**Background**

Our rehabilitation hospital group treats patients after knee surgery and stroke. Therapists bend and straighten the leg by hand for long sessions. Our medical engineering workshop will build a robotic knee rehabilitation orthosis for our own clinics, 40 a year. It is a powered brace for the right leg of a seated patient, and it moves the knee only.

**Goals**

- Carry a lower leg and foot of 4 kg. Give 13 N·m at the knee continuously, 25 N·m at peak, and up to 120°/s.
- Move from straight (0°) to 110° of bend. Therapists must be able to narrow this range mechanically, in steps of 35° or less.
- Report knee angle and torque to the controller.
- Weigh at most 3 kg without the supply.
- Cost about 4,500 dollars a unit, with one-off tooling spread over the first year.

**Constraints**

- Therapy chairs have side arms: nothing may stand out sideways more than 110 mm from the skin. Within 60 mm of the knee axis the limit is 70 mm, so that a therapist can support the joint.
- The first leg size is a thigh about 450 mm round and a calf about 340 mm. Length must adjust by at least 20 mm above the knee and 12 mm below. Other girths may change only what touches the leg.
- Our existing belt pack gives 22 to 25 V. Its motor line is limited to 3.8 A and its logic line is separate. It connects by a five-pin A-coded M12 plug that also carries CAN.
- The knee may yield without power. When the stop button opens the motor line, the leg must sink at 90°/s or less.
- Touchable surfaces stay at or below 48 °C in a 23 °C room at continuous torque.
- Fingers and skin must not be trapped.
- Use is indoors and dry.

The designer's answer:

**What the leg asks of the drive**

A 4 kg lower leg acting 200 mm below the knee needs 4 × 9.81 × 0.2 = 7.8 N·m when held straight. The 13 N·m covers that and a stiff joint. The peak of 25 N·m sizes the structure. With the shin cuff centred about 132 mm below the knee, it presses the calf with 25 / 0.132 = 190 N. That force acts about 90 mm inward of the side frame, so it also twists the frame by 17 N·m.

**Keeping the knee slim**

The two stand-out limits decide the layout.

| Choice | Taken | Rejected, at the brief's limits |
|---|---|---|
| Place of the drive | On the thigh, 131.5 mm from the knee | On the knee axis: reducer, motor and their cover 55 mm, bearing 7, plate 4 and pad 6 make 72 mm against 70. The reducer would also carry the full 25 N·m |
| Link to the knee | 06B roller chain, 13.5 mm over its pins | Toothed belt: at roughly 35 N per mm of width, 1.1 kN needs about 30 mm, and the drive would stand out some 115 mm |
| Reducer | Strain wave cup set, 28 mm deep | Two-stage planetary, about 50 mm deep: some 120 mm |
| Knee axle | Held in two plates | Held in one: the 17 N·m twist would bend a 4 mm plate. Plates 33.5 mm apart, middle to middle, turn it into two forces of 510 N |

**From 3,000 rpm to the knee**

The strain wave set gives 120 to 1, and sprockets of 12 and 15 teeth bring the total to 150 to 1.

- Speed: 120°/s is 20 rpm, so the motor turns at 3,000 rpm.
- Motor torque at 70% efficiency: 25 / (150 × 0.7) = 0.24 N·m, against the motor's 0.25. Below 67% the motor falls short, so the efficiency has to be measured before release; a lower one calls for a stronger motor. The continuous 13 N·m takes 0.124 N·m.
- Current at 0.037 N·m/A: 3.4 A continuous, 6.5 A peak. Voltage at full speed and peak: 11.6 + 6.5 × 0.7 = 16 V, under the pack's 22.
- Reducer: 25 × 12 / 15 = 20 N·m, against 24.
- Chain: 25 N·m / 22.9 mm = 1.09 kN, an eighth of its breaking load.

The drive sprocket is one piece with the reducer's output shaft and has a bearing on each side of the chain. An idler on a crank of 12 mm throw takes up 7.5 mm of chain, 1.9% of its 400 mm. The lower run is slack when the drive lifts the shin, so a printed rib supports its rollers.

At the knee, two 6901 bearings sit almost exactly under the chain, and a 6001 sits further out. The chain's pull bends the 12 mm axle by 1,091 × 9.5 × 24 / 33.5 = 7.4 N·m, or 44 MPa. The leg's twist can add 510 × 9.5 = 4.8 N·m, which makes 72 MPa.

**Range and torque sensing**

M6 screw heads, 22 mm from the axis, land in two polyurethane buffers in the 6 mm fork plate. Two fixed screws end the range at 0° and 110°. Two more can limit bending to 80, 55 or 30°, or straightening to 30 or 55°. Driven into a stop with the motor still pushing, the blow is estimated at 64 N·m, or 3 kN on one head. It reaches the reducer as 64 × 12 / 15 = 51 N·m, twice its rating of 24. The set's momentary limit must be checked against this blow before it is tested; if it is too low, the buffers must be softer and thicker. The head strikes beyond the knee's 6001 bearing and loads it with about 3 × 24 / 16.4 = 4.4 kN, against a static rating of about 2.4. A stronger bearing, such as a needle roller bearing, is needed there.

In normal use the controller, which feels for both stops at start-up, slows to 10°/s for the last 5° and halts as the screw head touches the buffer. Staying 5° clear of the stops would leave only 5 to 105° under power. Without the motor's push, the blow at 120°/s is estimated at 30 N·m. It falls with the speed, to 30 × 10 / 120 = 2.5 N·m.

All the reducer's reaction passes through a tube 47 mm across with a 1 mm wall. At 20 N·m its shear stress is 20,000 / (2π × 23² × 1) = 6 MPa, which strain gauges can read. A ring magnet on the knee hub gives the angle.

**The shin side**

A 5 × 25 mm spine of 7075-T6 carries the cuff. 25 N·m bends it to 25,000 / 521 = 48 MPa. If it also took all the twist, the combined stress would be about 170 MPa, a third of yield. Fatigue at its screw holes is still to be calculated. A printed link sleeves over it. Metal sleeves under the cuff screws carry the clamping force past the plastic.

**Getting the heat out, away from the wearer**

At 13 N·m and 120°/s the winding gives 7.8 W, the board 1.5 W and the gears 11.7 W. The motor's heat passes through a silicone pad into an aluminium drum cover on the outer side. A 30 mm fan blows over the plate and reducer, and the air leaves by 19 slots. With an estimated 0.91 W/K in all, 21 W raises the drum by 23 K, to 46 °C. A thermistor lowers the torque from there, so if the cooling proves weaker, 13 N·m needs a stronger fan.

**Materials and processes at forty a year**

A mould at an assumed 5,000 dollars adds 125 dollars a unit for each shell, and there are eight printed pieces. Powder printing needs no mould and lets the cuffs follow another wearer's girth.

| Pieces | Material | Process, and what it asks |
|---|---|---|
| Thigh housing, knee cover, idler cap, chain guard, link, cuffs, chain guide | PA12 | Powder printed; 0.3 mm of play |
| Drum cover | 5052-H32 | Spun; 1.5 mm wall, rounded corner |
| Thigh plate, fork plate, knee hub, reducer housing | 7075-T6 | Cut, turned or milled |
| Shin spine | 7075-T6 | Laser cut and bent; R50, because the temper is hard |
| Cuff sleeves | 7075-T6 | Turned |
| Motor housing, end shield, rotor hub, fork spacers | 6061-T6 | Turned, milled where needed |
| Axle, its sleeves, rotor shaft, clamp ring, eccentric | Stainless 303 | Turned, milled where needed |
| Sprockets | 42CrMo4 | Turned, teeth milled |
| Stop buffers | TPU | Milled |
| Pads, liners, straps | Foam, silicone, fabric | Cut, sewn |
| Strap end plates; strap bushes | PP; 6061-T6 | Cut; turned |
| Two circuit boards | FR4 | Reflowed; power headers soldered afterwards |

The main bought parts are the frameless motor, reducer set, chain, bearings, magnet, gauges, fan, brake relay, connectors and screws.

**Leads**

The M12 socket sits in the housing's front wall beside the drum. Six leads (supply, phases, Hall sensors, angle, strain gauges and fan) meet at a ring-shaped board around the motor. None crosses the knee.

**Assembly and service**

1. Build the knee hub with its bearings, sprocket and spine, and build the motor as a unit.
2. Fit axle, hub, drive sprocket and idler to the thigh plate, and lay the chain.
3. Add the reducer, the motor and then the angle sensor's board.
4. Slide in the chain guide, close the fork and tension the chain.
5. Slide on the link; add housing, guard and knee cover.
6. Fit and plug in the board, then close the drum.
7. Screw on the cuffs and lay in the liners.

The knee cover comes off with the idler cap and two screws, which gives access to the range stops, the idler's nut and the oiling window.

**Check against the brief**

| Target | Verdict |
|---|---|
| 4 kg leg; 13 and 25 N·m; 120°/s | Leg and speed met by calculation; 13 N·m continuously rests on the estimated cooling, and 25 N·m on the assumed efficiency. Not peak torque and full speed together: 3.8 A at 22 V allows 25 N·m up to about 85°/s; the clinics have to be asked if that is enough |
| 0 to 110° | Met by calculation: the controller creeps through the last 5° to each stop at 10°/s; that speed and the halt at the buffer are to be tested |
| Range steps of 35° or less | Met, 30° at most |
| Angle and torque reported | Sensors fitted; accuracy to be tested |
| 3 kg | Estimated 2.4 to 2.6 kg; to be weighed |
| 110 mm from the skin | Met, 98 mm sideways over the drum's screw heads |
| 70 mm near the knee | Met, 61 mm at the idler cap's screw |
| Leg girths | Met for the first size: 450 mm round inside the liner at the upper thigh strap, 345 mm at the upper calf strap; others need new cuffs, liners and perhaps straps |
| Length adjustment | Met: 24 mm above, 14 mm below |
| Belt pack and plug | Plug, separate lines and CAN met. The shared return carries 3.8 + 0.15 = 3.95 A of the socket's 4, so the logic current must be confirmed, as must a 26 V clamp in the pack for returned energy |
| Sinking at 90°/s or less | 74°/s at most by calculation, from the brake relay alone; after a stop, a resistor laid across the motor line slows the leg further; to be tested |
| 48 °C | 46 °C estimated; to be tested |
| No trapping | Gaps are filled, and the link closes behind the knee in an open V; to be tested with a finger probe |
| Indoor, dry use | Met; the fan's air passes through the housing, so it isn't sealed |
| 40 a year, 4,500 dollars | Not costed; bought parts, machining and assembly must be priced before release. Printed shells, a catalogue chain and a component gear set serve it |

Three trade-offs remain. There is no holding brake, so the knee yields without power. With open windings a raised leg would swing free when the brace is unplugged or in reset. A normally closed relay on the driver board therefore joins the motor's phases through three resistors of 2.2 Ω whenever the motor line, the logic line or the controller drops out. A straight leg's 7.8 N·m is 7.8 / 150 = 0.052 N·m at the motor, or 1.4 A. Through 0.7 + 2 × 2.2 = 5.1 Ω this takes 7.2 V, which the motor generates at 1,850 rpm. The leg then sinks at 74°/s, and friction slows it further. The firmware must keep the bridge on after a stop until the resistor takes over, or a sinking leg swings free. Therapists feel the relay's braking when they bend the unpowered knee by hand: about 6 N·m at 60°/s, on top of the gears' friction. The 12-tooth sprocket makes the chain's speed ripple by 1 − cos 15° = 3.4%; more teeth would widen the knee.

design.py (build123d, millimetres) builds the pieces and their assembly, and ends with product, the parts list, where each made piece names the folder of its shop programs. Its other words: bodies: what moves as one, the first standing still; joins: how the copies of a body hold; joints: a tree, each at 0 in the pose drawn; stops: copies that meet at the end of a range; couples: gears, screws, belts and cables; cables: drawn only; order: each copy with the way it comes from, and how far; show: about six seconds of the product at work; stands: false if it is held, hung or bolted down; mounted: what a wall, door or bench holds; in_place: wound, tied or threaded where it sits; yearly: how many are made in a year; spec: the ratings, loads, sizes and flows of such a product; drives: what moves each axis; tools: tool points with their payload; unit: two parts of one bought reducer or screw. Part 1 of 3:

FILE: design.py
"""Powered knee orthosis for the right leg: one driven axis, with its motor and reducer in a drum on the thigh."""
import math

from build123d import *


# ---------------------------------------------------------------- axes and pose
KNEE_HEIGHT = 248.4  # over the shin cuff's lowest edge
CENTRES = 131.5  # drum axis to knee axis
DRIVE_ANGLE, SHIN_ANGLE = -27.5, -71.5  # line of centres and shin link, from level
BENT, FULL_BEND = 60, 110
DRUM_AT, IDLER_AT = (-CENTRES, 0), (-55, 5)
REDUCTION, DRIVE_TEETH, KNEE_TEETH = 120, 12, 15

# Levels are measured outward from the back of the chain guard; the pieces of the drive are drawn at their levels.
PLATE_LOW, PLATE_TOP, PILOT_FLOOR = 2.5, 6.5, 5.5
CHAIN_LEVEL, TOOTH_WIDTH = 14, 5.3
TOOTH_LOW, TOOTH_TOP = CHAIN_LEVEL - TOOTH_WIDTH / 2, CHAIN_LEVEL + TOOTH_WIDTH / 2
RELIEF_WIDTH, RELIEF_HEIGHT = 1.2, 4.5  # ISO 606 side relief, which leads a tooth between the chain's plates
SPINE_LOW, SPINE_TOP = 29.5, 34.5
FORK_LOW, FORK_TOP = 35, 41
HOUSING_TOP, WALL = 44, 2.5
DRUM_RIM, DRUM_FACE = 57, 85
PLAY = 0.3  # between printed pieces
LEAD_IN = 0.4
SEAT_24, SEAT_16, K5 = 23.99, 16.03, 0.005  # an M7 seat for bearings, and a seat with room for retaining compound; a k5 journal's oversize
PITCHES = {2.5: 0.45, 3: 0.5, 4: 0.7, 5: 0.8, 6: 1}
CLEARANCE = {2.5: 2.9, 3: 3.4, 4: 4.5, 5: 5.5, 6: 6.6}
SUNK_HEAD = {3: 6.72, 4: 8.96, 6: 13.44}  # ISO 10642
END_THREAD, FOOT_THREAD, HEAD_THREAD, MOTOR_THREAD, CUP_THREAD = 8.5, 8.2, 6.8, 7.6, 5.3  # depths of blind threads
CAP_THREAD, SPROCKET_THREAD, AXLE_THREAD, LOCK_THREAD = 6.5, 5.6, 10.5, 9.5
UP, DOWN = (Align.CENTER, Align.CENTER, Align.MIN), (Align.CENTER, Align.CENTER, Align.MAX)


def polar(r, angle, about=(0, 0)):
    return about[0] + r * math.cos(math.radians(angle)), about[1] + r * math.sin(math.radians(angle))


def ring_of(d, count, start=0, about=(0, 0)):
    return [polar(d / 2, start + 360 * k / count, about) for k in range(count)]


def toothed_rim(tip_d):
    """The turned corners of a sprocket's teeth."""
    return [(tip_d - 2 * RELIEF_HEIGHT, TOOTH_LOW), (tip_d, TOOTH_LOW + RELIEF_WIDTH), (tip_d, TOOTH_TOP - RELIEF_WIDTH), (tip_d - 2 * RELIEF_HEIGHT, TOOTH_TOP)]


# ---------------------------------------------------------------- covers
# Outlines are circles (x, y, r) joined by their tangents, anticlockwise; a negative r is a hollow.
DRUM_D, DRUM_SCREW_CIRCLE, DRUM_SCREW_START = 122, 97, 37
DRUM_T, DRUM_CORNER, VENT_D = 1.5, 3, 4
FRONT_WALL = (-3, 237, -200)
HOUSING_BACK = [FRONT_WALL, (-122, 9, 54), (*DRUM_AT, DRUM_D / 2), (-80, -55.2, -14.2), (-60, -3, 38), (-23.5, -39.3, -9.3)]
HOUSING_OUTLINE = [(22, -27, 7.5), (-7, -1, 37), *HOUSING_BACK, (-2, -14, 21)]
NOSE_R, NOSE_LIP, RIM_WALL = 30, 37.6, 2
SLOT_LOW, SLOT_TOP = 24.4, SPINE_TOP + 0.5  # the hub's flange and the spine's disc fill the slot between the guard's rim and the cover's skirt
NOSE_OPEN, RIM_OUTLINE = (-128, 73.5), [(0, 0, NOSE_R - 0.1), (-25, 0, 29.4)]
RAMP_FROM, RAMP_ANGLE = 31.6, 30  # the front wall ends in a ramp, which lifts a finger out of the link's way
# Behind the knee the wall is scooped out under the cover, above a ledge. The link closes on it in a V of 80 degrees, which pushes a finger or a fold of skin out
SCOOP = [(-56, -37, -5), (-58, -48, 2), (-10, -45, 11), (-10, -25.7, 11), (-38, -35.9, 11)]
SCOOP_FROM, LEDGE_TO, DISC_ROOM = -142, -121, 2 * NOSE_R + 0.8
GUARD_OUTLINE = [(0, 0, NOSE_R), (-7, -1, 37), *HOUSING_BACK]
COVER_FROM, TONGUE = -80, (1.1, 1.5)  # the knee cover parts from the housing beside the drum; its tongue's width and depth
PIVOT_BOSS_D, PIVOT_BOSS_TOP, PIVOT_HOLES, COVER_SCREW_SEAT = 37, 47, ring_of(22, 2, -DRIVE_ANGLE), 43
MOTOR_OPENING = 78
HOUSING_SCREWS = [(-78, 43.8), (-53, -33.3), *(polar(54.5, a, DRUM_AT) for a in (105, 180, 255)), (-22, 30.7)]
HOUSING_BOSS_D, HOUSING_BOSS_TOP, NOSE_SCREWS = 10.5, 18, [polar(16, a) for a in (-50, 50)]
STANDOFFS, VENTS = (ring_of(DRUM_SCREW_CIRCLE, 3, DRUM_SCREW_START + a) for a in (0, 60))
STANDOFF_LENGTH, BOARD_T, POST_D = 10, 1.6, 10
COVER_LOW = DRUM_FACE - DRUM_T
BOARD_LOW = COVER_LOW - STANDOFF_LENGTH - BOARD_T
COLLAR_TOP = DRUM_RIM - 0.5
GASKET_LOW, GASKET_T, GASKET_SQUEEZE = DRUM_RIM + 1.5, 3, 1  # a square foam ring, squeezed across by the drum's bore
GASKET_BORE = DRUM_D - 2 * (DRUM_T + GASKET_T - GASKET_SQUEEZE)
CAP_D, CAP_TOP, CAP_RECESS_D, CAP_WASHER_SEAT = 28, 50, 15, 49
SOCKET_AT, SOCKET_LEVEL, SOCKET_TURN, SOCKET_PANEL = (-100, 56), 24, 70, 3
SUPPLY_ANGLE, SENSOR_ANGLE, WAY_R, WAY_WIDTH = 62, -3, 50, 24  # where the leads rise into the drum
# A fan in the wall toward the hip blows over the plate and the reducer; the air leaves by slots in the back of the collar
FAN_ANGLE, FAN_LEVEL, FAN_SEAT, FAN_WAY_ANGLE, GRILLE_BAR, GRILLE_PITCH = 217, 24, 55.5, 240, 1.4, 4
FAN_SIDE, FAN_T, FAN_PITCH, FAN_BORE, FAN_HUB, FAN_STRUT, FAN_WIRE = 30, 10, 24, 27.6, 16, 1.8, 1
FAN_SCREWS = [(x * FAN_PITCH / 2, y * FAN_PITCH / 2) for x in (-1, 1) for y in (-1, 1)]
OUTLET, OUTLET_LEVEL, OUTLET_STEP, OUTLET_ROWS = (8, 3), 49.5, 5, [(165, 8), (250, 5), (285, 6)]  # a row's first angle, and its number of slots

# ---------------------------------------------------------------- frame
PLATE_OUTLINE = [(0, 0, 22), (*HOUSING_SCREWS[5], 3.6), (*FRONT_WALL[:2], FRONT_WALL[2] - 3), (*HOUSING_SCREWS[0], 3.8), (-126, 55, -13), (*HOUSING_SCREWS[2], 3.6), (-156.5, 27.5, 7),
                 (-178, 19, -12), (*HOUSING_SCREWS[3], 3.6), (-180, -32, -22), (*HOUSING_SCREWS[4], 3.6), (-123, -52, -14), (*HOUSING_SCREWS[1], 3.8), (-27, -32, -9)]
TAIL_BORE, IDLER_HOLE = 20, 8.2
SPACERS = [(-36, 30), (-86, -31.5), (-67, -31.5)]
SPACER_D, LUG_R = 8, 5.5
FORK_OUTLINE = [(0, 0, 27), (*HOUSING_SCREWS[5], -8), (*SPACERS[0], LUG_R), (*IDLER_AT, 12), (-92, -4, -16), (*SPACERS[1], LUG_R), (*SPACERS[2], LUG_R), (*HOUSING_SCREWS[1], -7),
                (-26, -20, -4.5)]
OIL_WINDOW, OIL_WINDOW_D = (-57, -15), 12  # over the chain's lower run
ANGLE_POSTS, ANGLE_POST_LENGTH = [(-33, 21), (-33, -10)], 15
ANGLE_BOARD_LOW = PLATE_TOP + ANGLE_POST_LENGTH
ANGLE_BOARD = [(-46, -15.5), (-27.5, -15.5), (-27.5, 25.2), (-42, 25.2), (-42, 2), (-46, -2.5)]
ANGLE_CHIP_X, ANGLE_PLUG_AT = -30, (-45, -9)
CUFF_BOSS_D, BEARING_BOSS_D = 12, 30

# ---------------------------------------------------------------- reducer and motor
# Turned pieces are (diameter, level) corners from the lower end up; a third number chamfers the corner.
FOOT_D, FOOT_BORE, FOOT_CUT = 62, 48, 12
FOOT_SCREWS = [polar(27.5, 80 + 40 * k) for k in range(6)]
TAIL_BEARING_LOW, OUTPUT_BEARING_LOW, OUTPUT_FACE = 1, 21.3, 30.3
SPLINE_D, SPLINE_WIDTH, SPLINE_PITCH_D, CUP_LENGTH = 60, 6.5, 43.18, 21.4  # strain wave cup set, size 17
CUP_CIRCLE, CUP_PIN_ANGLE = 19, 30
SPLINE_SCREWS, CUP_SCREWS, CUP_PINS = ring_of(54, 12), ring_of(CUP_CIRCLE, 6), ring_of(CUP_CIRCLE, 2, CUP_PIN_ANGLE)
CUP_PIN, CUP_PIN_WALL, CUP_PIN_DEPTH = (3, 10), 0.6, 7  # ISO 8752 spring pins under the clamp ring, their slots in the line of the load
CUP_BOSS_D, CUP_BORE, CUP_BOSS_T, WAVE_HUB_D, WAVE_HUB_RISE = 27.2, 11, 3.6, 18.8, 4.6
SPLINE_LOW = OUTPUT_FACE + CUP_LENGTH
SPLINE_TOP = SPLINE_LOW + SPLINE_WIDTH
WAVE_TOP = SPLINE_TOP + WAVE_HUB_RISE
HEAD_D, HEAD_TOP, CUP_ROOM = 76, 54.8, 45
TUBE_D, TUBE_LOW, TUBE_TOP = 47, 31, 42  # all the reducer's torque twists this thin tube, where the gauges read it
GAUGE, GAUGE_LEVEL, GAUGE_ANGLES = (28, 8, 0.8), (TUBE_LOW + TUBE_TOP) / 2, (SENSOR_ANGLE, SENSOR_ANGLE + 180)  # a patch's degrees, height and thickness
O_RING_CORD, O_RING_SEAT = 1.5, (64, 1.15)  # O-ring 60 x 1.5, round the circular spline
MOTOR_SCREWS = ring_of(70, 4, 75)
REDUCER_OUTSIDE = [(FOOT_D - 0.02, PILOT_FLOOR, 0.3), (FOOT_D - 0.02, TUBE_LOW), (TUBE_D, TUBE_LOW), (TUBE_D, TUBE_TOP), (FOOT_D - 0.02, TUBE_TOP), (HEAD_D, TUBE_TOP + 3), (HEAD_D, HEAD_TOP, LEAD_IN)]
REDUCER_INSIDE = [(FOOT_BORE, PILOT_FLOOR, LEAD_IN), (FOOT_BORE, OUTPUT_BEARING_LOW), (37.01, OUTPUT_BEARING_LOW, LEAD_IN), (37.01, OUTPUT_BEARING_LOW + 7.1), (33, OUTPUT_BEARING_LOW + 7.1),  # 6805 seat
                  (33, OUTPUT_FACE - 0.8), (CUP_ROOM, OUTPUT_FACE - 0.8), (CUP_ROOM, SPLINE_LOW, LEAD_IN), (SPLINE_D + 0.02, SPLINE_LOW), (SPLINE_D + 0.02, HEAD_TOP - O_RING_SEAT[1], 0.3),
                  (O_RING_SEAT[0], HEAD_TOP - O_RING_SEAT[1]), (O_RING_SEAT[0], HEAD_TOP)]
PLATE_FOOT_SCREWS = [(x - CENTRES, y) for x, y in FOOT_SCREWS]
DRIVE_TIP_D, KNEE_TIP_D = 40.5, 49.8
NECK_D, NECK_TOP = 24, 20
DRIVE_SPROCKET_OUTSIDE = [(12 + K5, TAIL_BEARING_LOW, LEAD_IN), (12 + K5, TAIL_BEARING_LOW + 6), (15, TAIL_BEARING_LOW + 6), (15, TOOTH_LOW), *toothed_rim(DRIVE_TIP_D),
                          (NECK_D, TOOTH_TOP), (NECK_D, NECK_TOP), (28, NECK_TOP), (28, OUTPUT_BEARING_LOW), (25 + K5, OUTPUT_BEARING_LOW), (25 + K5, OUTPUT_FACE, LEAD_IN),
                          (CUP_BORE - 0.02, OUTPUT_FACE), (CUP_BORE - 0.02, OUTPUT_FACE + 2.5, LEAD_IN)]
CLAMP_LOW, CLAMP_T = OUTPUT_FACE + CUP_BOSS_T, 2
CLAMP_OUTSIDE = [(CUP_BOSS_D, CLAMP_LOW, 0.3), (CUP_BOSS_D, CLAMP_LOW + CLAMP_T)]
CLAMP_INSIDE = [(CUP_BORE, CLAMP_LOW), (CUP_BORE, CLAMP_LOW + CLAMP_T)]
SHAFT_D, SHAFT_COLLAR_D, LOWER_BEARING_LOW, UPPER_BEARING_TOP, BEARING_FLANGE_T = 8, 10.4, WAVE_TOP + 1, 79.5, 1.1
LOWER_BEARING_TOP = LOWER_BEARING_LOW + 5
SHIELD_LOW, SHIELD_TOP, SPIGOT_D, HAT_D, HAT_BORE = 60.2, 61.6, 64, 23, 20.4  # the end shield and its sealed bearing shut the grease in
SHIELD_OUTSIDE = [(HEAD_D, HEAD_TOP, LEAD_IN), (HEAD_D, SHIELD_LOW, LEAD_IN), (SPIGOT_D - 0.02, SHIELD_LOW), (SPIGOT_D - 0.02, SHIELD_TOP, 0.3), (HAT_D, SHIELD_TOP), (HAT_D, LOWER_BEARING_TOP, 0.3)]
SHIELD_INSIDE = [(SPLINE_D + 0.02, HEAD_TOP, 0.3), (SPLINE_D + 0.02, SHIELD_LOW), (HAT_BORE, SHIELD_LOW, LEAD_IN), (HAT_BORE, LOWER_BEARING_LOW + BEARING_FLANGE_T),
                 (SEAT_16, LOWER_BEARING_LOW + BEARING_FLANGE_T, 0.3), (SEAT_16, LOWER_BEARING_TOP)]
STATOR_D, STATOR_BORE, STACK, END_WINDING, ROTOR_BORE, AIR_GAP = 50, 35, 8, 4, 26, 0.6  # frameless motor 50 x 8
STACK_LOW, MOTOR_TURN, LEAD_R = 66.6, -63, 21.1
LEAD_ANGLES, HALL_ANGLE = [170, 190, 210], 0
MOTOR_FLANGE_TOP, MOTOR_BODY_D, MOTOR_CEILING, MOTOR_TOP = SHIELD_LOW + 4, 54.5, 80.4, 82
SPIGOT_CEILING, WINDING_ROOM, MOTOR_BOSS_D, MOTOR_BOSS_LOW, FLANGE_ROOM, LEAD_FLOOR = SHIELD_TOP + 0.2, 48, 21.5, UPPER_BEARING_TOP - 5, 18.6, STACK_LOW + STACK + END_WINDING
MOTOR_OUTSIDE = [(HEAD_D, SHIELD_LOW, LEAD_IN), (HEAD_D, MOTOR_FLANGE_TOP, LEAD_IN), (MOTOR_BODY_D, MOTOR_FLANGE_TOP), (MOTOR_BODY_D, MOTOR_TOP, LEAD_IN)]
MOTOR_INSIDE = [(SPIGOT_D + 0.02, SHIELD_LOW, 0.3), (SPIGOT_D + 0.02, SPIGOT_CEILING), (STATOR_D + 0.05, SPIGOT_CEILING, LEAD_IN), (STATOR_D + 0.05, STACK_LOW + STACK), (WINDING_ROOM, STACK_LOW + STACK),
                (WINDING_ROOM, MOTOR_CEILING), (MOTOR_BOSS_D, MOTOR_CEILING), (MOTOR_BOSS_D, MOTOR_BOSS_LOW), (SEAT_16, MOTOR_BOSS_LOW, 0.3),
                (SEAT_16, UPPER_BEARING_TOP - BEARING_FLANGE_T, 0.3), (FLANGE_ROOM, UPPER_BEARING_TOP - BEARING_FLANGE_T), (FLANGE_ROOM, MOTOR_TOP)]
GAP_PAD_D, GAP_PAD_BORE, GAP_PAD_T = 53, 20, 2  # heat-conducting silicone, squeezed by a quarter between the motor and the drum
LEAD_SLOTS = [(MOTOR_TURN + LEAD_ANGLES[1], 19), (MOTOR_TURN + HALL_ANGLE, 10)]  # angle and width: phases, Hall sensors
LEAD_SLOT_FROM = 17
SHAFT_LOW = SPLINE_LOW + 0.2
SHAFT_OUTSIDE = [(SHAFT_D - 0.01, SHAFT_LOW, 0.3), (SHAFT_D - 0.01, WAVE_TOP), (SHAFT_COLLAR_D, WAVE_TOP), (SHAFT_COLLAR_D, LOWER_BEARING_LOW), (SHAFT_D - 0.01, LOWER_BEARING_LOW),
                 (SHAFT_D - 0.01, UPPER_BEARING_TOP, 0.5)]  # the lower bearing locates the rotor, and the upper one floats on the shaft
ROTOR_WEB_LOW, ROTOR_WEB_TOP, ROTOR_TOP = LOWER_BEARING_TOP + 0.7, MOTOR_BOSS_LOW - 1, STACK_LOW + STACK + 2
ROTOR_HUB_OUTSIDE = [(SHAFT_COLLAR_D, LOWER_BEARING_TOP), (SHAFT_COLLAR_D, ROTOR_WEB_LOW), (ROTOR_BORE - 0.03, ROTOR_WEB_LOW, LEAD_IN), (ROTOR_BORE - 0.03, ROTOR_TOP), (28, ROTOR_TOP), (28, ROTOR_TOP + 1)]
ROTOR_HUB_INSIDE = [(SHAFT_D + 0.02, LOWER_BEARING_TOP, 0.3), (SHAFT_D + 0.02, ROTOR_WEB_TOP, 0.3), (23, ROTOR_WEB_TOP), (23, ROTOR_TOP + 1, 0.3)]

# ---------------------------------------------------------------- chain, idler and knee
CHAIN_PITCH, CHAIN_LINKS, ROLLER_D = 9.525, 42, 6.35  # ISO 606 06B-1
# The idler bends the upper run inward. Swung from its new setting to the end of its slot, it takes up 7.5 mm of chain.
THROW, THROW_ANGLE, THROW_RANGE = 12, 111, (100, 170)
IDLER_CENTRE = polar(THROW, THROW_ANGLE, IDLER_AT)
IDLER_HUB_D, IDLER_LOW, IDLER_SHOULDER, IDLER_TOP = 26.2, CHAIN_LEVEL - 5, CHAIN_LEVEL + 5, CHAIN_LEVEL + 6
IDLER_OUTSIDE = [(IDLER_HUB_D, IDLER_LOW), (IDLER_HUB_D, TOOTH_LOW), *toothed_rim(DRIVE_TIP_D), (IDLER_HUB_D, TOOTH_TOP), (IDLER_HUB_D, IDLER_TOP)]
IDLER_INSIDE = [(SEAT_24, IDLER_LOW, 0.3), (SEAT_24, IDLER_SHOULDER), (21.5, IDLER_SHOULDER), (21.5, IDLER_TOP)]  # seat for two 6802
# The lower run is slack whenever the drive lifts the shin. Its rollers then ride on a rib, which stands between the plates.
GUIDE_WIDTH, GUIDE_SLEEVE_D, GUIDE_ENDS, GUIDE_BACK, GUIDE_LEAD = 4.6, 11.5, (-107, -30), 6.4, (4, 1)
JOURNAL_D, WEB_D, WEB_LOW, WEB_TOP, ECCENTRIC_TOP = 15 + K5, (17.5, 16), 21.5, 27, 47  # the web's ends: over the journal, under the shaft
ECCENTRIC_THREAD = {"male": True, "d": 8, "pitch": 1, "from": [0, 0, FORK_TOP - 0.5], "to": [0, 0, ECCENTRIC_TOP]}
ECCENTRIC_JOURNAL = [(14.6, PLATE_TOP, 0.3), (14.6, IDLER_LOW - 0.5), (JOURNAL_D, IDLER_LOW), (JOURNAL_D, IDLER_SHOULDER), (WEB_D[0], IDLER_SHOULDER), (WEB_D[0], WEB_LOW)]
ECCENTRIC_SHAFT = [(12, WEB_TOP), (12, FORK_LOW), (8, FORK_LOW), (8, ECCENTRIC_TOP, 0.7)]
AXLE_D, HUB_LOW, HUB_TOP, HUB_D, HUB_LIP_D, HUB_PILOT_D = 12, 7.5, 33.9, 35.4, 26.3, 32
STEP_D, STEP_LOW, FLANGE_D, FLANGE_LOW = 54, 24, 2 * NOSE_R - 0.2, SLOT_LOW + 0.6  # the magnet lies under the step; the flange is flush with the spine's disc
HUB_OUTSIDE = [(HUB_LIP_D - 0.02, HUB_LOW, 0.3), (HUB_LIP_D - 0.02, TOOTH_TOP), (HUB_D, TOOTH_TOP, 0.3), (HUB_D, STEP_LOW), (STEP_D, STEP_LOW), (STEP_D, FLANGE_LOW), (FLANGE_D, FLANGE_LOW, LEAD_IN),
               (FLANGE_D, SPINE_LOW, LEAD_IN), (HUB_PILOT_D - 0.03, SPINE_LOW), (HUB_PILOT_D - 0.03, HUB_TOP, LEAD_IN)]
PAIR_TOP, SINGLE_LOW = HUB_LOW + 2 * 6, HUB_TOP - 8  # two 6901 lie under the chain, and a 6001 under the stops
FLOAT_SEAT, END_FLOAT = 28.01, 0.4  # the upper one's outer ring slides in its seat, so that the pivot screw loads no balls
HUB_INSIDE = [(SEAT_24, HUB_LOW, 0.3), (SEAT_24, PAIR_TOP), (21, PAIR_TOP), (21, SINGLE_LOW - END_FLOAT), (FLOAT_SEAT, SINGLE_LOW - END_FLOAT), (FLOAT_SEAT, HUB_TOP, 0.3)]
SPROCKET_SCREWS = ring_of(31, 12, 10)
SPROCKET_OUTSIDE = toothed_rim(KNEE_TIP_D)
SPROCKET_INSIDE = [(HUB_LIP_D + 0.01, TOOTH_LOW), (HUB_LIP_D + 0.01, TOOTH_TOP, 0.3)]
AXLE_TOP, AXLE_HEAD_D = 40.5, 17
AXLE_OUTSIDE = [(AXLE_HEAD_D, 0.3, LEAD_IN), (AXLE_HEAD_D, PLATE_LOW), (AXLE_D - 0.01, PLATE_LOW), (AXLE_D - 0.01, AXLE_TOP, 0.5)]
AXLE_FLATS = 14
SLEEVE_D, SLEEVE_BORE = 15, 12.1
COLLAR_OUTSIDE, COLLAR_INSIDE = ([(d, PLATE_TOP), (d, HUB_LOW)] for d in (SLEEVE_D, SLEEVE_BORE))
SLEEVE_OUTSIDE, SLEEVE_INSIDE = [(SLEEVE_D, PAIR_TOP), (SLEEVE_D, SINGLE_LOW)], [(SLEEVE_BORE, PAIR_TOP, 0.3), (SLEEVE_BORE, SINGLE_LOW, 0.3)]
RING_D, RING_TOP = 15, 48
RING_OUTSIDE = [(RING_D - 0.04, HUB_TOP, 0.3), (RING_D - 0.04, RING_TOP, 0.3)]
RING_INSIDE = [(AXLE_D + 0.03, HUB_TOP, 0.3), (AXLE_D + 0.03, AXLE_TOP + 1), (CLEARANCE[6], AXLE_TOP + 1), (CLEARANCE[6], RING_TOP, (SUNK_HEAD[6] - CLEARANCE[6]) / 2)]
SPACER_OUTSIDE = [(SPACER_D, PLATE_TOP, 0.3), (SPACER_D, FORK_LOW, 0.3)]
MAGNET_D, MAGNET_T = 52, 2.5

# ---------------------------------------------------------------- stops
# The heads of M6 screws in the spine's disc swing round the fork's hub, and land in the cradles of two buffers that are keyed into the fork.
STOP_R, STOP_HEAD_D, STOP_ANGLE, FORK_HUB_R, LINK_ANGLE = 22, 10, 110, 15.5, SHIN_ANGLE - DRIVE_ANGLE
BUFFER_TILT = 15  # inward, along the chord of the head's way
# polyurethane, 64 Shore D, 12 wide and 6 thick behind the cradle; x runs from the head's centre to the key
BUFFER_OUTLINE = [(3.3, -5.2, 0.8), (10, -5, 1), (12, -3.4, -1), (14.2, 0, 3), (12, 3.4, -1), (10, 5, 1), (3.3, 5.2, 0.8)]
BUFFER_SEATS = [Rot(0, 0, side * STOP_ANGLE) * Pos(STOP_R, 0) * Rot(0, 0, side * (90 + BUFFER_TILT)) for side in (1, -1)]
# Two screws stay in for the ends of the range. Two more cut it down to what is prescribed, and meet the same buffers; as drawn they are parked.
STRAIGHT_LIMITS, BEND_LIMITS, PARKED = (0, 30, 55), (FULL_BEND, 80, 55, 30), [polar(STOP_R, a) for a in (14, 64)]
STRAIGHT_HOLES, BEND_HOLES = ([polar(STOP_R, side * STOP_ANGLE - (LINK_ANGLE + BENT - bend)) for bend in limits] for side, limits in ((1, STRAIGHT_LIMITS), (-1, BEND_LIMITS)))
END_STOPS, STOP_HOLES = [STRAIGHT_HOLES[0], BEND_HOLES[0]], [*STRAIGHT_HOLES, *BEND_HOLES, *PARKED]
SPINE_SCREWS = [polar(STOP_R, a) for a in (39, 175, 206, 238)]

# ---------------------------------------------------------------- shin link
SPINE_T = SPINE_TOP - SPINE_LOW
SPINE_WIDTH, SPINE_OFFSET, SPINE_DISC_R = 25, 9, FLANGE_D / 2
BEND_AT, BEND_ANGLE, BEND_R, SPINE_RUN = 34, 5.5, 10 * SPINE_T, 162  # the spine leans in toward the calf, by a bend wide enough for its hard temper
SHIN_STEP = 14  # every other hole takes the cuff; those between set it further down, for a longer leg
SPINE_HOLES = [56 + SHIN_STEP * k for k in range(8)]  # from the bend
SHIN_SCREWS = SPINE_HOLES[::2]
LINK_UNDER, LINK_BORE, HOLLOW_FROM = 13.5, 2 * NOSE_R + 1.2, 28
DISH_AT, DISH_R, DISH_TOP, DISH_ANGLE = (27, -10.5), 11, SLOT_LOW + 0.7, 20  # a shallow dish under its rear corner passes over the guard's rim and the ledge
# along, rear edge, front edge, height over the spine's middle, rear bevel, front bevel, rib
LINK_ROWS = [(19, -21, 24.5, 3.6, 1, 1, 0.1), (42, -14.5, 29.6, 4.8, 1.6, 2.6, 0.5), (65, -9.8, 32, 5, 1.8, 3.5, 1.3), (88, -7.6, 33.2, 5, 1.6, 4, 1.5), (111, -7.4, 33.4, 5, 1.5, 4, 1.5),
             (134, -7.9, 32.6, 5, 1.6, 3.8, 1.5), (157, -8.9, 31.4, 5, 1.9, 3.2, 1.5), (180, -10.4, 30.2, 5, 2.4, 2.4, 1.5), (203, -12.4, 28.6, 4.6, 3, 2, 1.2)]
LINK_END = [(213, -13.4, 27.3, 3.9, 3, 7, 0.1), (226, -14.5, 24.5, 2.6, 3, 7, 0.1), (238, -15.5, 21.5, 0.5, 3, 6, 0.1), (247, -13, 17, -10, 3, 5, 0.1)]  # facets

# ---------------------------------------------------------------- cuffs and straps
# A limb's frame has x outward, y to the front and z toward the hip. A cone is its radius at the knee and its slope.
SHELL_T, LINER_T, LINER_EDGE = 4, 3, 3
THIGH_ANGLE, THIGH_LEAN, THIGH_AXIS, THIGH_CONE = -14.5, 4, (0, 18, -63), (61, 0.07)
CALF_ANGLE, CALF_AXIS, CALF_CONE = -75.5, (2, 0.5, -58), (71.5, 0.075)
THIGH_SPAN, CALF_SPAN, SHIN_LINER_RISE = (70, 310), (-270, -45), 4
THIGH_INNER_SIDE = [(-42, 275, 15), (-95, 294, 5), (-95, 165, 5), (-97, 107, -45), (-42, 129, 14)]
THIGH_OUTER_SIDE = [*THIGH_INNER_SIDE, (-20, 100, 16), (39, 114, 20), (40, 127, 20), (54, 160, -11), (32, 192, 10), (25, 212, -6), (-15, 269, 15)]
# Behind the frame the thigh shell swells, against twist: its direction, the offset of its rounds, and how far they stand off the cone along the thigh
SWELL_ANGLE, SWELL_OFFSET, SWELL = -48, 22, [(105, -1), (140, 5), (180, 7), (230, 4), (300, -1)]
CALF_SIDE = [(11, -229, 27), (82, -157, 5), (82, -106, 5), (35, -92, 31), (12, -86, 21)]
CALF_FRONT = [(80, -270, 5), (80, -45, 5), (42, -62, 8), (-35, -62, -30), (-80, -97, 5), (-80, -228, 5), (-10, -253, -20), (20, -270, 5)]  # the inner wing is shorter
CALF_FLARE = [(0, -265), (0, -150), (0.5, -120), (2, -95), (5, -72), (7.5, -55)]  # how far the shell stands off its cone
THIGH_SCREW_STEP, RAIL_WIDTH, SHIN_RAIL_WIDTH, SHIN_RAIL_OFFSET = (18, 32.5), 20, 30, -1
# Each cuff screw draws a metal sleeve down on the frame. The sleeve is shorter than the plastic, so its rim first crushes a narrow bead, which takes up the print's
# scatter of 0.25 either way; drawn just before that. A choice of three holes sets the thigh cuff to the leg's length
THIGH_STEP, THIGH_FLANGE, SHIN_FLANGE, CUFF_SLEEVE_D = 12, 5, 6.5, 8  # a flange includes its bead
CUFF_HOLE, BEAD_INSET, BEAD_WIDTH, BEAD_HEIGHT, BEAD_CRUSH = CUFF_SLEEVE_D + PLAY, 0.7, 1.3, 0.6, 0.3
THIGH_RIM, SHIN_RIM = (13, 1), (16, 2)
THIGH_SLEEVE, SHIN_SLEEVE = (([(CUFF_SLEEVE_D, BEAD_CRUSH - plastic, 0.5), (CUFF_SLEEVE_D, 0), (rim[0], 0), rim], [(CLEARANCE[5], BEAD_CRUSH - plastic), (CLEARANCE[5], rim[1])])
                             for plastic, rim in ((THIGH_FLANGE, THIGH_RIM), (SHIN_FLANGE + LINK_UNDER - SPINE_T / 2, SHIN_RIM)))
THIGH_SCREWS = [polar(math.hypot(a, b), math.degrees(math.atan2(b, a)) + THIGH_ANGLE - DRIVE_ANGLE, DRUM_AT)
                for a in (THIGH_SCREW_STEP[0], -THIGH_SCREW_STEP[0]) for b in (THIGH_SCREW_STEP[1], -THIGH_SCREW_STEP[1])]
STRAP_T, PAD_T, PAD_CORNER, BAR_D, BAR_LEAD, STUD_LEAD, TAIL = 2, 5, 6, 5, 6, 5, 26
BAR_HEEL = 10  # a bar is a wedge between the strap's two layers, deep in the way of their pull
FOLD_R = BAR_D / 2 + 0.2 + STRAP_T / 2
END_PLATE, END_PLATE_T, END_MARGIN = (26, 32), 2, 11  # sewn on each strap's fixed end: along, across; from its end to the stud
BUSH_D, BUSH_HOLE, BUSH_RIM, BUSH_LENGTH = 7, 7.2, (14, 1), STRAP_T + END_PLATE_T + 0.2  # the stud clamps the bush, and the strap swivels on it
STRAP_BUSH = ([(BUSH_D, -BUSH_LENGTH), (BUSH_D, 0), (BUSH_RIM[0], 0), BUSH_RIM], [(4.2, -BUSH_LENGTH), (4.2, BUSH_RIM[1])])
# Every strap starts at a stud on the outer side, and folds round a bar on the inner side
# place on the limb (front, along, tilt), inner radius, width, tab past the stud; angles of stud, bar and tail; the bar's lift; pad's width and angles
STRAPS = {"upper thigh": dict(at=(-3, 253, 9), r=81.5, width=38, tab=17, stud=-11, bar=206, tail=150, lift=3, pad=(50, 24, 160), keepers=(37, 59)),
          "lower thigh": dict(at=(-1, 183, 0), r=76.5, width=38, tab=11, stud=37, bar=207, tail=100, lift=6.5, pad=(50, 46, 158), keepers=(49, 67)),
          "upper calf": dict(at=(2, -128, 180), r=65.2, width=50, tab=11, stud=19, bar=176, tail=62, lift=9, pad=(56, 30, 124), keepers=(38,)),
          "lower calf": dict(at=(2, -203, 180), r=59.2, width=38, tab=11, stud=22, bar=176, tail=76, lift=8, pad=(48, 34, 120), keepers=(42,))}
STUD_EAR = [(0, 0, 8), (-10, 13, 3), (-10, -13, 3)]  # carries a stud on the shell's edge, under its strap
KNEE_PAD_D, KNEE_PAD_T = 54, 6

# ---------------------------------------------------------------- driver board
BOARD_D, BOARD_BORE, NOTCH_R = 114, 57, 46.5
FAN_NOTCH_ANGLE, FAN_NOTCH_R, FAN_NOTCH_WIDTH = 231, 52.5, 6
BOARD_TOP = BOARD_LOW + BOARD_T
# pitch, header's depth and height, its width beyond the outer pins, how far the plug stands out
MICRO_FIT, JST_GH = (3, 9.9, 4.4, 6.65, 7.7), (1.25, 4.05, 4.25, 4.5, 3.1)
# series, ways; the mouth's radius, angle and offset, and 0 if it faces out or 180 if in
PLUGS = {"supply": (MICRO_FIT, 5, 41, SUPPLY_ANGLE, 0, 0), "phases": (MICRO_FIT, 3, 46, MOTOR_TURN + LEAD_ANGLES[1], 0, 180), "hall": (JST_GH, 6, 45, MOTOR_TURN + HALL_ANGLE, 0, 180),
         "angle": (JST_GH, 6, 41, SENSOR_ANGLE, -6.5, 0), "gauge": (JST_GH, 4, 41, SENSOR_ANGLE, 6.5, 0), "fan": (JST_GH, 2, 46, FAN_NOTCH_ANGLE, 0, 0)}
PEG_HOLE, PEG_BACK, PEGS = 3, 4.6, {"supply": (-3.85, 3.85), "phases": (0,)}  # pegs of the Molex 43650 headers
PIN_BACK, PIN_TAIL, PIN_SQUARE, PIN_DRILL = 8.92, 3.18, 0.64, 1.02  # and their solder tails
RELAY, RELAY_LEGS, RELAY_R, RELAY_ANGLE = (7.4, 15, 8.2), (-5.08, 0, 2.54, 5.08), 43, 190  # brakes the motor when power or controller fails

# ---------------------------------------------------------------- standard parts
CAP_HEADS = {2.5: (4.5, 2), 3: (5.5, 2.5), 4: (7, 3), 6: (STOP_HEAD_D, 5)}  # ISO 4762: head, key
BUTTON_HEADS = {3: (5.7, 2), 4: (7.6, 2.5), 5: (9.5, 3)}  # ISO 7380
SUNK_KEYS = {3: 2, 4: 2.5, 6: 4}
LARGE_WASHER = (4.3, 12, 1)  # ISO 7093, M4
BEARINGS = {"6901": (12, 15.8, 24, 6), "6001": (12, 17.1, 28, 8), "6805": (25, 28.8, 37, 7), "6802": (15, 17.9, 24, 5), "F688": (8, 10.6, 16, 5)}  # bore, inner ring, outside, width
SOCKET_PINS, SOCKET_TAIL, SOCKET_CUP, SOCKET_FACE = [*ring_of(5.5, 4, 45), (0, 0)], 9, 4, 10  # M12, A-coded

SIDE = Location((0, 0, KNEE_HEIGHT), (90, 0, 0))
DRIVE = SIDE * Rot(0, 0, DRIVE_ANGLE)
DRUM = DRIVE * Pos(*DRUM_AT)
SHIN = SIDE * Rot(0, 0, SHIN_ANGLE)
LEAN = Pos(BEND_AT, SPINE_OFFSET, (SPINE_LOW + SPINE_TOP) / 2) * Rot(0, BEND_ANGLE, 0)  # the spine below its bend, in the shin's frame
LIMB = Location(Plane(origin=(0, 0, 0), x_dir=(0, 0, 1), z_dir=(-1, 0, 0)))
THIGH = SIDE * Pos(*THIGH_AXIS) * Rot(0, 0, THIGH_ANGLE) * Rot(0, -THIGH_LEAN, 0) * LIMB
CALF = SIDE * Pos(*CALF_AXIS) * Rot(0, 0, CALF_ANGLE) * LIMB
FLIP = Rot(180, 0, 0)
SOCKET = Pos(*SOCKET_AT, SOCKET_LEVEL) * Rot(0, 0, SOCKET_TURN) * Rot(0, 90, 0)
FAN = Pos(*DRUM_AT, FAN_LEVEL) * Rot(0, 0, FAN_ANGLE) * Rot(0, 90, 0) * Pos(0, 0, FAN_SEAT - FAN_T) * Rot(0, 0, 180)  # z leads out through the wall


# ================================================================ sketches and features that several pieces use
def tangents(circles, closed=True):
    """The straight runs (start, end, heading) from each circle to the next."""
    runs = []
    for (x0, y0, r0), (x1, y1, r1) in zip(circles, circles[1:] + circles[:closed]):
        heading = math.degrees(math.atan2(y1 - y0, x1 - x0) - math.asin((r1 - r0) / math.hypot(x1 - x0, y1 - y0)))
        runs.append((polar(r0, heading - 90, (x0, y0)), polar(r1, heading - 90, (x1, y1)), heading))
    return runs


def turn_on(circle, before, after):
    """Degrees through which a path turns on a circle between two runs."""
    return (after[2] - before[2]) % 360 if circle[2] > 0 else -((before[2] - after[2]) % 360)


def arc_on(circle, before, after):
    ThreePointArc(before[1], polar(circle[2], before[2] - 90 + turn_on(circle, before, after) / 2, circle), after[0])


def outline(circles, grow=0, plane=Plane.XY):
    circles = [(x, y, r + grow) for x, y, r in circles]
    runs = tangents(circles)
    with BuildSketch(plane) as shape:
        with BuildLine():
            for k, circle in enumerate(circles):
                arc_on(circle, runs[k - 1], runs[k])
                Line(*runs[k][:2])
        make_face()
    return shape.sketch


def level(z):
    return Plane.XY.offset(z)


def slab(sketch, z0, z1, mode=Mode.ADD):
    extrude(sketch.moved(Pos(0, 0, z0)), z1 - z0, dir=(0, 0, 1), mode=mode)


def sector(r, start, end):
    with BuildSketch() as shape:
        with BuildLine():
            arc = CenterArc((0, 0), r, start, end - start)
            Polyline(arc @ 1, (0, 0), arc @ 0)
        make_face()
    return shape.sketch


def bosses(spots, d, z0, z1, mode=Mode.ADD):
    with Locations(*[(x, y, z0) for x, y in spots]):
        Cylinder(d / 2, z1 - z0, align=UP, mode=mode)


def holes(spots, d, z0, z1):
    bosses(spots, d, z0, z1, Mode.SUBTRACT)


def countersinks(spots, d, small, z, way=-1):
    """90 degree cones, d across in the face at z."""
    with Locations(*[Pos(x, y, z) * (FLIP if way < 0 else Pos()) for x, y in spots]):
        Cone(d / 2, small / 2, (d - small) / 2, align=UP, mode=Mode.SUBTRACT)


def drill_depth(m, depth):
    return depth + 3 * PITCHES[m]


def tapped(spots, m, z, depth, way=-1):
    """Blind threads, with the tap drill's hole below them."""
    for d, deep in ((m, depth), (m - PITCHES[m], drill_depth(m, depth))):
        holes(spots, d, *sorted((z, z + way * deep)))


def corners(outside, inside=None):
    """A turned piece's half section as (radius, level), with its chamfers: up the outside and down the inside."""
    loop = [*outside, *(inside[::-1] if inside else [(0, outside[-1][1]), (0, outside[0][1])])]
    points = [Vector(p[0] / 2, p[1]) for p in loop]
    out = []
    for k, p in enumerate(points):
        cut = loop[k][2] if len(loop[k]) > 2 else 0
        out += [p + (points[(k + step) % len(points)] - p).normalized() * cut for step in (-1, 1)] if cut else [p]
    return [(p.X, p.Y) for p in out]


def half_section(outside, inside=None):
    with BuildSketch(Plane.XZ) as shape:
        Polygon(*corners(outside, inside), align=None)
    return shape.sketch


def pitch_radius(teeth):
    return CHAIN_PITCH / 2 / math.sin(math.pi / teeth)


def tooth_gaps(teeth):
    """ISO 606 gaps, one on the x axis."""
    seat, flank, half = 0.505 * ROLLER_D + 0.03, 0.12 * ROLLER_D * (teeth + 2), (130 - 90 / teeth) / 2
    roller = (pitch_radius(teeth), 0)
    centre = polar(seat + flank, 180 - half, roller)
    root, middle, top = (polar(flank, -half + math.degrees(run / flank), centre) for run in (0, 0.4 * ROLLER_D, 0.8 * ROLLER_D))
    below = lambda p: (p[0], -p[1])
    with BuildSketch() as gap:
        with BuildLine():
            ThreePointArc(below(root), polar(seat, 180, roller), root)
            ThreePointArc(root, middle, top)
            Polyline(top, (top[0] + 3, 0), below(top))
            ThreePointArc(below(top), below(middle), below(root))
        make_face()
    with BuildSketch() as gaps:
        with PolarLocations(0, teeth):
            add(gap.sketch.face())
    return gaps.sketch


# ================================================================ covers
def housing_shell():
    """The outer skin that the thigh housing and the knee cover share."""
    with BuildPart() as shell:
        slab(outline(HOUSING_OUTLINE), PLATE_LOW, HOUSING_TOP)
        fillet(shell.edges().group_by(Axis.Z)[-1], 1.5)
        slab(outline(HOUSING_OUTLINE, -WALL), PLATE_LOW, HOUSING_TOP - WALL, Mode.SUBTRACT)
        slab(sector(60, *NOSE_OPEN), PLATE_LOW, NOSE_LIP, Mode.SUBTRACT)  # the link swings here
    return shell.part


def cover_plan(grow=0):
    """All that lies ahead of the drum."""
    with BuildSketch() as plan:
        with Locations((COVER_FROM - grow, 0)):
            Rectangle(DRUM_D, DRUM_D, align=(Align.MIN, Align.CENTER))
        with Locations(DRUM_AT):
            Circle(DRUM_D / 2 + PLAY - grow + 1, mode=Mode.SUBTRACT)
    return plan.sketch


def scoop_plan(bore):
    """The scoop behind the knee with its wall, up to a bore about the knee's axis."""
    with BuildSketch() as plan:
        add(outline(SCOOP, WALL))
        add(outline(HOUSING_OUTLINE, -WALL / 2), mode=Mode.INTERSECT)
        Circle(bore / 2, mode=Mode.SUBTRACT)
    return plan.sketch


def make_thigh_housing():
    ceiling, standoffs = HOUSING_TOP - WALL, [(x - CENTRES, y) for x, y in STANDOFFS]
    with BuildPart() as housing:
        add(housing_shell())
        slab(cover_plan(PLAY), NOSE_LIP, HOUSING_TOP, Mode.SUBTRACT)
        slab(cover_plan(PLAY) & outline(HOUSING_OUTLINE, TONGUE[0] + PLAY - WALL), NOSE_LIP - TONGUE[1] - PLAY, NOSE_LIP, Mode.SUBTRACT)  # rebate for the cover's tongue
        with Locations(Rot(0, 0, NOSE_OPEN[1]) * Pos(RAMP_FROM, 0) * Rot(0, 0, -RAMP_ANGLE)):
            Box(10, 20, NOSE_LIP, align=Align.MIN, mode=Mode.SUBTRACT)
        slab(scoop_plan(DISC_ROOM) & sector(2 * NOSE_R + 10, -180, NOSE_OPEN[0]), SLOT_LOW - RIM_WALL, NOSE_LIP)
        slab(scoop_plan(DISC_ROOM) & sector(2 * NOSE_R, -180, LEDGE_TO) & outline(RIM_OUTLINE, -RIM_WALL - PLAY), SLOT_LOW - RIM_WALL, SLOT_LOW)  # the ledge runs on inside the guard's rim
        slab(outline(SCOOP), SLOT_LOW, NOSE_LIP, Mode.SUBTRACT)
        panel = Plane(FAN).offset(FAN_T)
        with BuildSketch(level(PLATE_TOP + 1)):  # flat panel for the fan, with its grille
            with Locations(Pos(*DRUM_AT) * Rot(0, 0, FAN_ANGLE) * Pos(FAN_SEAT, 0)):
                Rectangle(2 * WALL, 2 * FAN_SIDE, align=(Align.MIN, Align.CENTER))
            add(outline(HOUSING_OUTLINE, -1), mode=Mode.INTERSECT)
        extrude(amount=ceiling - PLATE_TOP - 1)
        with Locations(panel.offset(WALL)):
            Box(FAN_SIDE + 1, 2 * FAN_SIDE, 2 * WALL, align=UP, mode=Mode.SUBTRACT)
        with BuildSketch(panel):
            Circle(FAN_BORE / 2)
            with GridLocations(0, GRILLE_PITCH, 1, 6):
                Rectangle(FAN_SIDE, GRILLE_BAR, mode=Mode.SUBTRACT)
            with Locations(*FAN_SCREWS):
                Circle(CLEARANCE[3] / 2)
        extrude(amount=WALL, mode=Mode.SUBTRACT)
        with Locations(SOCKET):
            Cylinder(12, SOCKET_PANEL, align=UP)
            Cylinder(11, 6, align=DOWN, mode=Mode.SUBTRACT)
            Cylinder(16.2 / 2, 20, mode=Mode.SUBTRACT)
        bosses([DRUM_AT], DRUM_D, ceiling, COLLAR_TOP)  # collar under the drum
        bosses([DRUM_AT], DRUM_D - 2 * (DRUM_T + PLAY), COLLAR_TOP, GASKET_LOW)  # spigot for the drum, and the gasket's seat
        bosses([DRUM_AT], GASKET_BORE, GASKET_LOW, GASKET_LOW + GASKET_T)
        holes([DRUM_AT], DRUM_D - 2 * WALL, HOUSING_TOP, COLLAR_TOP - 2)
        holes([DRUM_AT], GASKET_BORE - 4, HOUSING_TOP, GASKET_LOW + GASKET_T)
        bosses(standoffs, POST_D, HOUSING_TOP, BOARD_LOW)  # posts for the driver board and the drum
        with BuildSketch(level(HOUSING_TOP)):
            with Locations(DRUM_AT):
                with PolarLocations(DRUM_SCREW_CIRCLE / 2, 3, DRUM_SCREW_START):
                    Rectangle((DRUM_D - DRUM_SCREW_CIRCLE) / 2 - 1, 3, align=(Align.MIN, Align.CENTER))
        extrude(amount=COLLAR_TOP - HOUSING_TOP - 1)
        with BuildSketch(level(PLATE_TOP)):  # screw bosses, blended into the wall
            with Locations(*HOUSING_SCREWS):
                Circle(HOUSING_BOSS_D / 2 + 2)
            add(outline(HOUSING_OUTLINE, -1) - outline(HOUSING_OUTLINE, -6), mode=Mode.INTERSECT)
            with Locations(*HOUSING_SCREWS):
                Circle(HOUSING_BOSS_D / 2)
        extrude(amount=HOUSING_BOSS_TOP - PLATE_TOP)
        holes(standoffs, 5, BOARD_LOW - 8, BOARD_LOW)
        holes(HOUSING_SCREWS, 4, PLATE_TOP, PLATE_TOP + 8)
        holes([DRUM_AT], MOTOR_OPENING, ceiling, HOUSING_TOP)
        with BuildSketch(level(ceiling)):  # ways for the leads and their plugs
            with Locations(*[Pos(*polar(WAY_R, a, DRUM_AT)) * Rot(0, 0, a + 90) for a in (SUPPLY_ANGLE, SENSOR_ANGLE)]):
                SlotOverall(WAY_WIDTH, 10)
            with Locations(polar(WAY_R, FAN_WAY_ANGLE, DRUM_AT)):
                Circle(8 / 2)
        extrude(amount=WALL, mode=Mode.SUBTRACT)
        outlets = [first + OUTLET_STEP * k for first, count in OUTLET_ROWS for k in range(count)]
        with BuildSketch(*[Plane(Pos(*polar(DRUM_D / 2, a, DRUM_AT), OUTLET_LEVEL) * Rot(0, 0, a) * Rot(0, 90, 0)) for a in outlets]):
            SlotOverall(*OUTLET)
        extrude(amount=WALL + 1, both=True, mode=Mode.SUBTRACT)
    return housing.part

def make_knee_cover():
    """Comes off with the idler cap and two screws, for the stop screws, the idler's nut and oiling the chain."""
    ceiling = HOUSING_TOP - WALL
    with BuildPart() as cover:
        add(housing_shell())
        slab(cover_plan(), NOSE_LIP, HOUSING_TOP, Mode.INTERSECT)
        with BuildSketch(level(HOUSING_TOP)):
            Circle(PIVOT_BOSS_D / 2)
        extrude(amount=PIVOT_BOSS_TOP - HOUSING_TOP, taper=40)
        fillet(cover.edges().group_by(Axis.Z)[-1], 3)
        tongue = outline(HOUSING_OUTLINE, TONGUE[0] - WALL) - outline(HOUSING_OUTLINE, -WALL) - sector(60, NOSE_OPEN[0] - 5, NOSE_OPEN[1] + 12) - outline(SCOOP, WALL + PLAY)
        slab(tongue & cover_plan(), NOSE_LIP - TONGUE[1], NOSE_LIP)
        slab(sector(60, *NOSE_OPEN) & outline(HOUSING_OUTLINE, -WALL / 2), NOSE_LIP, ceiling)
        slab(scoop_plan(NOSE_R), NOSE_LIP, ceiling)  # roof of the scoop
        slab(sector(NOSE_R - 0.4, SCOOP_FROM, NOSE_OPEN[1]), SLOT_TOP, ceiling)  # skirt over the spine
        slab(sector(NOSE_R - RIM_WALL - 0.1, -180, NOSE_OPEN[1] + 5), SLOT_TOP, ceiling, Mode.SUBTRACT)
        slab(outline(FORK_OUTLINE, 2 * PLAY), SLOT_TOP, ceiling, Mode.SUBTRACT)
        bosses([(0, 0)], 29, FORK_TOP, ceiling)  # seats on the fork
        holes([IDLER_AT], 20, ceiling, HOUSING_TOP)
        holes([(0, 0)], RING_D + 2 * PLAY, FORK_TOP, PIVOT_BOSS_TOP)
        holes(PIVOT_HOLES, CLEARANCE[2.5], FORK_TOP, PIVOT_BOSS_TOP)
        holes(PIVOT_HOLES, 4.8, COVER_SCREW_SEAT, PIVOT_BOSS_TOP)
    return cover.part


def lock_slot(width):
    """The way of the eccentric's lock screw."""
    with BuildSketch() as slot:
        with BuildLine(mode=Mode.PRIVATE) as swing:
            CenterArc(IDLER_AT, THROW, THROW_RANGE[0], THROW_RANGE[1] - THROW_RANGE[0])
        SlotArc(swing.line.edge(), width)
    return slot.sketch


def make_chain_guard():
    with BuildPart() as guard:
        slab(outline(RIM_OUTLINE), PLATE_LOW, SLOT_LOW)  # rim round the knee sprocket
        slab(outline(RIM_OUTLINE, -RIM_WALL), PLATE_LOW, SLOT_LOW, Mode.SUBTRACT)
        slab(sector(60, NOSE_OPEN[0] + 1, NOSE_OPEN[1] - 1), PLATE_LOW, SLOT_LOW, Mode.INTERSECT)
        slab(outline(GUARD_OUTLINE), 0, PLATE_LOW)
        chamfer(guard.edges().group_by(Axis.Z)[0], 0.8)
        holes([DRUM_AT], BEARING_BOSS_D + 1, 0, PLATE_LOW)
        holes(THIGH_SCREWS, CUFF_BOSS_D + 1, 0, PLATE_LOW)
        holes([*PLATE_FOOT_SCREWS, *SPACERS], 8.4, 0, PLATE_LOW)
        holes(ANGLE_POSTS, 4, 0, PLATE_LOW)
        slab(lock_slot(10.5), 0, PLATE_LOW, Mode.SUBTRACT)
        holes([(0, 0)], AXLE_HEAD_D + 1, 0, PLATE_LOW)
        holes([*HOUSING_SCREWS, *NOSE_SCREWS], CLEARANCE[3], 0, PLATE_LOW)
        countersinks([*HOUSING_SCREWS, *NOSE_SCREWS], SUNK_HEAD[3], CLEARANCE[3], 0, 1)
    return guard.part


def make_drum_cover():
    """A spun cup, which sheds the motor's heat on the side away from the wearer."""
    with BuildPart() as cover:
        bosses([(0, 0)], DRUM_D, DRUM_RIM, DRUM_FACE)
        holes([(0, 0)], DRUM_D - 2 * DRUM_T, DRUM_RIM, COVER_LOW)
        fillet(cover.edges().group_by(Axis.Z)[-1], DRUM_CORNER + DRUM_T)
        fillet(cover.edges().filter_by(GeomType.CIRCLE).filter_by_position(Axis.Z, COVER_LOW - 0.01, COVER_LOW + 0.01), DRUM_CORNER)
        holes(STANDOFFS, CLEARANCE[4], COVER_LOW, DRUM_FACE)
        holes(VENTS, VENT_D, COVER_LOW, DRUM_FACE)
    return cover.part


def make_gap_pad():
    with BuildPart() as pad:
        bosses([(0, 0)], GAP_PAD_D, 0, GAP_PAD_T)
        holes([(0, 0)], GAP_PAD_BORE, 0, GAP_PAD_T)
    return pad.part


def make_drum_gasket():
    with BuildPart() as gasket:
        bosses([(0, 0)], GASKET_BORE + 2 * GASKET_T, 0, GASKET_T)
        holes([(0, 0)], GASKET_BORE, 0, GASKET_T)
    return gasket.part


def make_idler_cap():
    with BuildPart() as cap:
        bosses([(0, 0)], CAP_D, HOUSING_TOP + PLAY, CAP_TOP)
        fillet(cap.edges().group_by(Axis.Z)[-1], 2)
        holes([(0, 0)], 18, HOUSING_TOP, ECCENTRIC_TOP)
        holes([(0, 0)], CAP_RECESS_D, CAP_WASHER_SEAT, CAP_TOP)
        holes([(0, 0)], CLEARANCE[4], ECCENTRIC_TOP, CAP_TOP)
    return cap.part


# ================================================================ frame
def make_thigh_plate():
    with BuildPart() as plate:
        slab(outline(PLATE_OUTLINE), PLATE_LOW, PLATE_TOP)
        bosses([DRUM_AT], BEARING_BOSS_D, 0, PLATE_LOW)
        bosses(THIGH_SCREWS, CUFF_BOSS_D, 0, PLATE_LOW)  # the cuff seats on these
        holes([DRUM_AT], FOOT_D + 0.02, PILOT_FLOOR, PLATE_TOP)
        holes([DRUM_AT], SEAT_24, TAIL_BEARING_LOW, PLATE_TOP)  # 6901 seat
        holes([DRUM_AT], TAIL_BORE, 0, PLATE_TOP)
        holes([(0, 0)], AXLE_D + 0.02, 0, PLATE_TOP)
        slab(lock_slot(CLEARANCE[5]), 0, PLATE_TOP, Mode.SUBTRACT)
        for at, d, z in ((DRUM_AT, FOOT_D + 0.02, PLATE_TOP), (DRUM_AT, SEAT_24, PILOT_FLOOR), ((0, 0), AXLE_D + 0.02, PLATE_TOP)):
            countersinks([at], d + 0.6, d, z)
        holes([*PLATE_FOOT_SCREWS, *SPACERS], CLEARANCE[4], 0, PLATE_TOP)
        holes(HOUSING_SCREWS, CLEARANCE[3], 0, PLATE_TOP)
        holes(THIGH_SCREWS, 5, 0, PLATE_TOP)
        holes([*ANGLE_POSTS, *NOSE_SCREWS], 3, 0, PLATE_TOP)
    return plate.part


def fork_plan():
    with BuildSketch() as plan:
        add(outline(FORK_OUTLINE))
        add(sector(2 * STOP_R, -STOP_ANGLE - BUFFER_TILT, STOP_ANGLE + BUFFER_TILT), mode=Mode.SUBTRACT)  # the stop screws swing here
        Circle(FORK_HUB_R)
        for seat, side in zip(BUFFER_SEATS, (-1, 1)):
            add(outline(BUFFER_OUTLINE).moved(seat), mode=Mode.SUBTRACT)
            with Locations(seat * Pos(BUFFER_OUTLINE[1][0], side * STOP_HEAD_D / 2)):  # open outward, where the buffer bulges
                Rectangle(STOP_HEAD_D, STOP_HEAD_D, align=(Align.MAX, Align.CENTER), mode=Mode.SUBTRACT)
    return plan.sketch


def make_fork_plate():
    with BuildPart() as fork:
        slab(fork_plan(), FORK_LOW, FORK_TOP)
        holes([(0, 0)], RING_D, FORK_LOW, FORK_TOP)
        countersinks([(0, 0)], RING_D + 0.6, RING_D, FORK_TOP)
        holes([IDLER_AT], IDLER_HOLE, FORK_LOW, FORK_TOP)
        holes([OIL_WINDOW], OIL_WINDOW_D, FORK_LOW, FORK_TOP)
        holes(SPACERS, CLEARANCE[4], FORK_LOW, FORK_TOP)
        countersinks(SPACERS, SUNK_HEAD[4], CLEARANCE[4], FORK_TOP)
        holes(PIVOT_HOLES, 2.5, FORK_LOW, FORK_TOP)
    return fork.part


def make_fork_spacer():
    with BuildPart() as spacer:
        revolve(half_section(SPACER_OUTSIDE), Axis.Z)
        tapped([(0, 0)], 4, FORK_LOW, END_THREAD)
        tapped([(0, 0)], 4, PLATE_TOP, END_THREAD, 1)
    return spacer.part


def buffer_plan():
    with BuildSketch() as plan:
        add(outline(BUFFER_OUTLINE))
        Circle(STOP_HEAD_D / 2, mode=Mode.SUBTRACT)
    return plan.sketch


def make_stop_buffer():
    with BuildPart() as buffer:
        slab(buffer_plan(), FORK_LOW, FORK_TOP)
    return buffer.part


def make_chain_guide():
    """Its sleeves stand on the two rear spacers, between the plates."""
    knee, drive = pitch_radius(KNEE_TEETH), pitch_radius(DRIVE_TEETH)
    run = Rot(0, 0, -math.degrees(math.asin((knee - drive) / CENTRES))) * Pos(0, -knee, CHAIN_LEVEL)
    (first, last), top, (lead, drop) = GUIDE_ENDS, -ROLLER_D / 2 - PLAY, GUIDE_LEAD
    posts = [tuple((run.inverse() * Pos(*p)).position)[:2] for p in SPACERS[1:]]
    with BuildPart() as guide:
        with BuildSketch(Plane(run)):
            Polygon((first, top - drop), (first, -GUIDE_BACK), *posts, (posts[1][0] + 2 * lead, -GUIDE_BACK), (last, -GUIDE_BACK), (last, top - drop), (last - lead, top), (first + lead, top), align=None)
        extrude(amount=GUIDE_WIDTH / 2, both=True)
        bosses(SPACERS[1:], GUIDE_SLEEVE_D, PLATE_TOP, FORK_LOW - PLAY)
        holes(SPACERS[1:], SPACER_D + PLAY, PLATE_TOP, FORK_LOW)
        countersinks(SPACERS[1:], SPACER_D + PLAY + 2 * LEAD_IN, SPACER_D + PLAY, FORK_LOW - PLAY)
    return guide.part
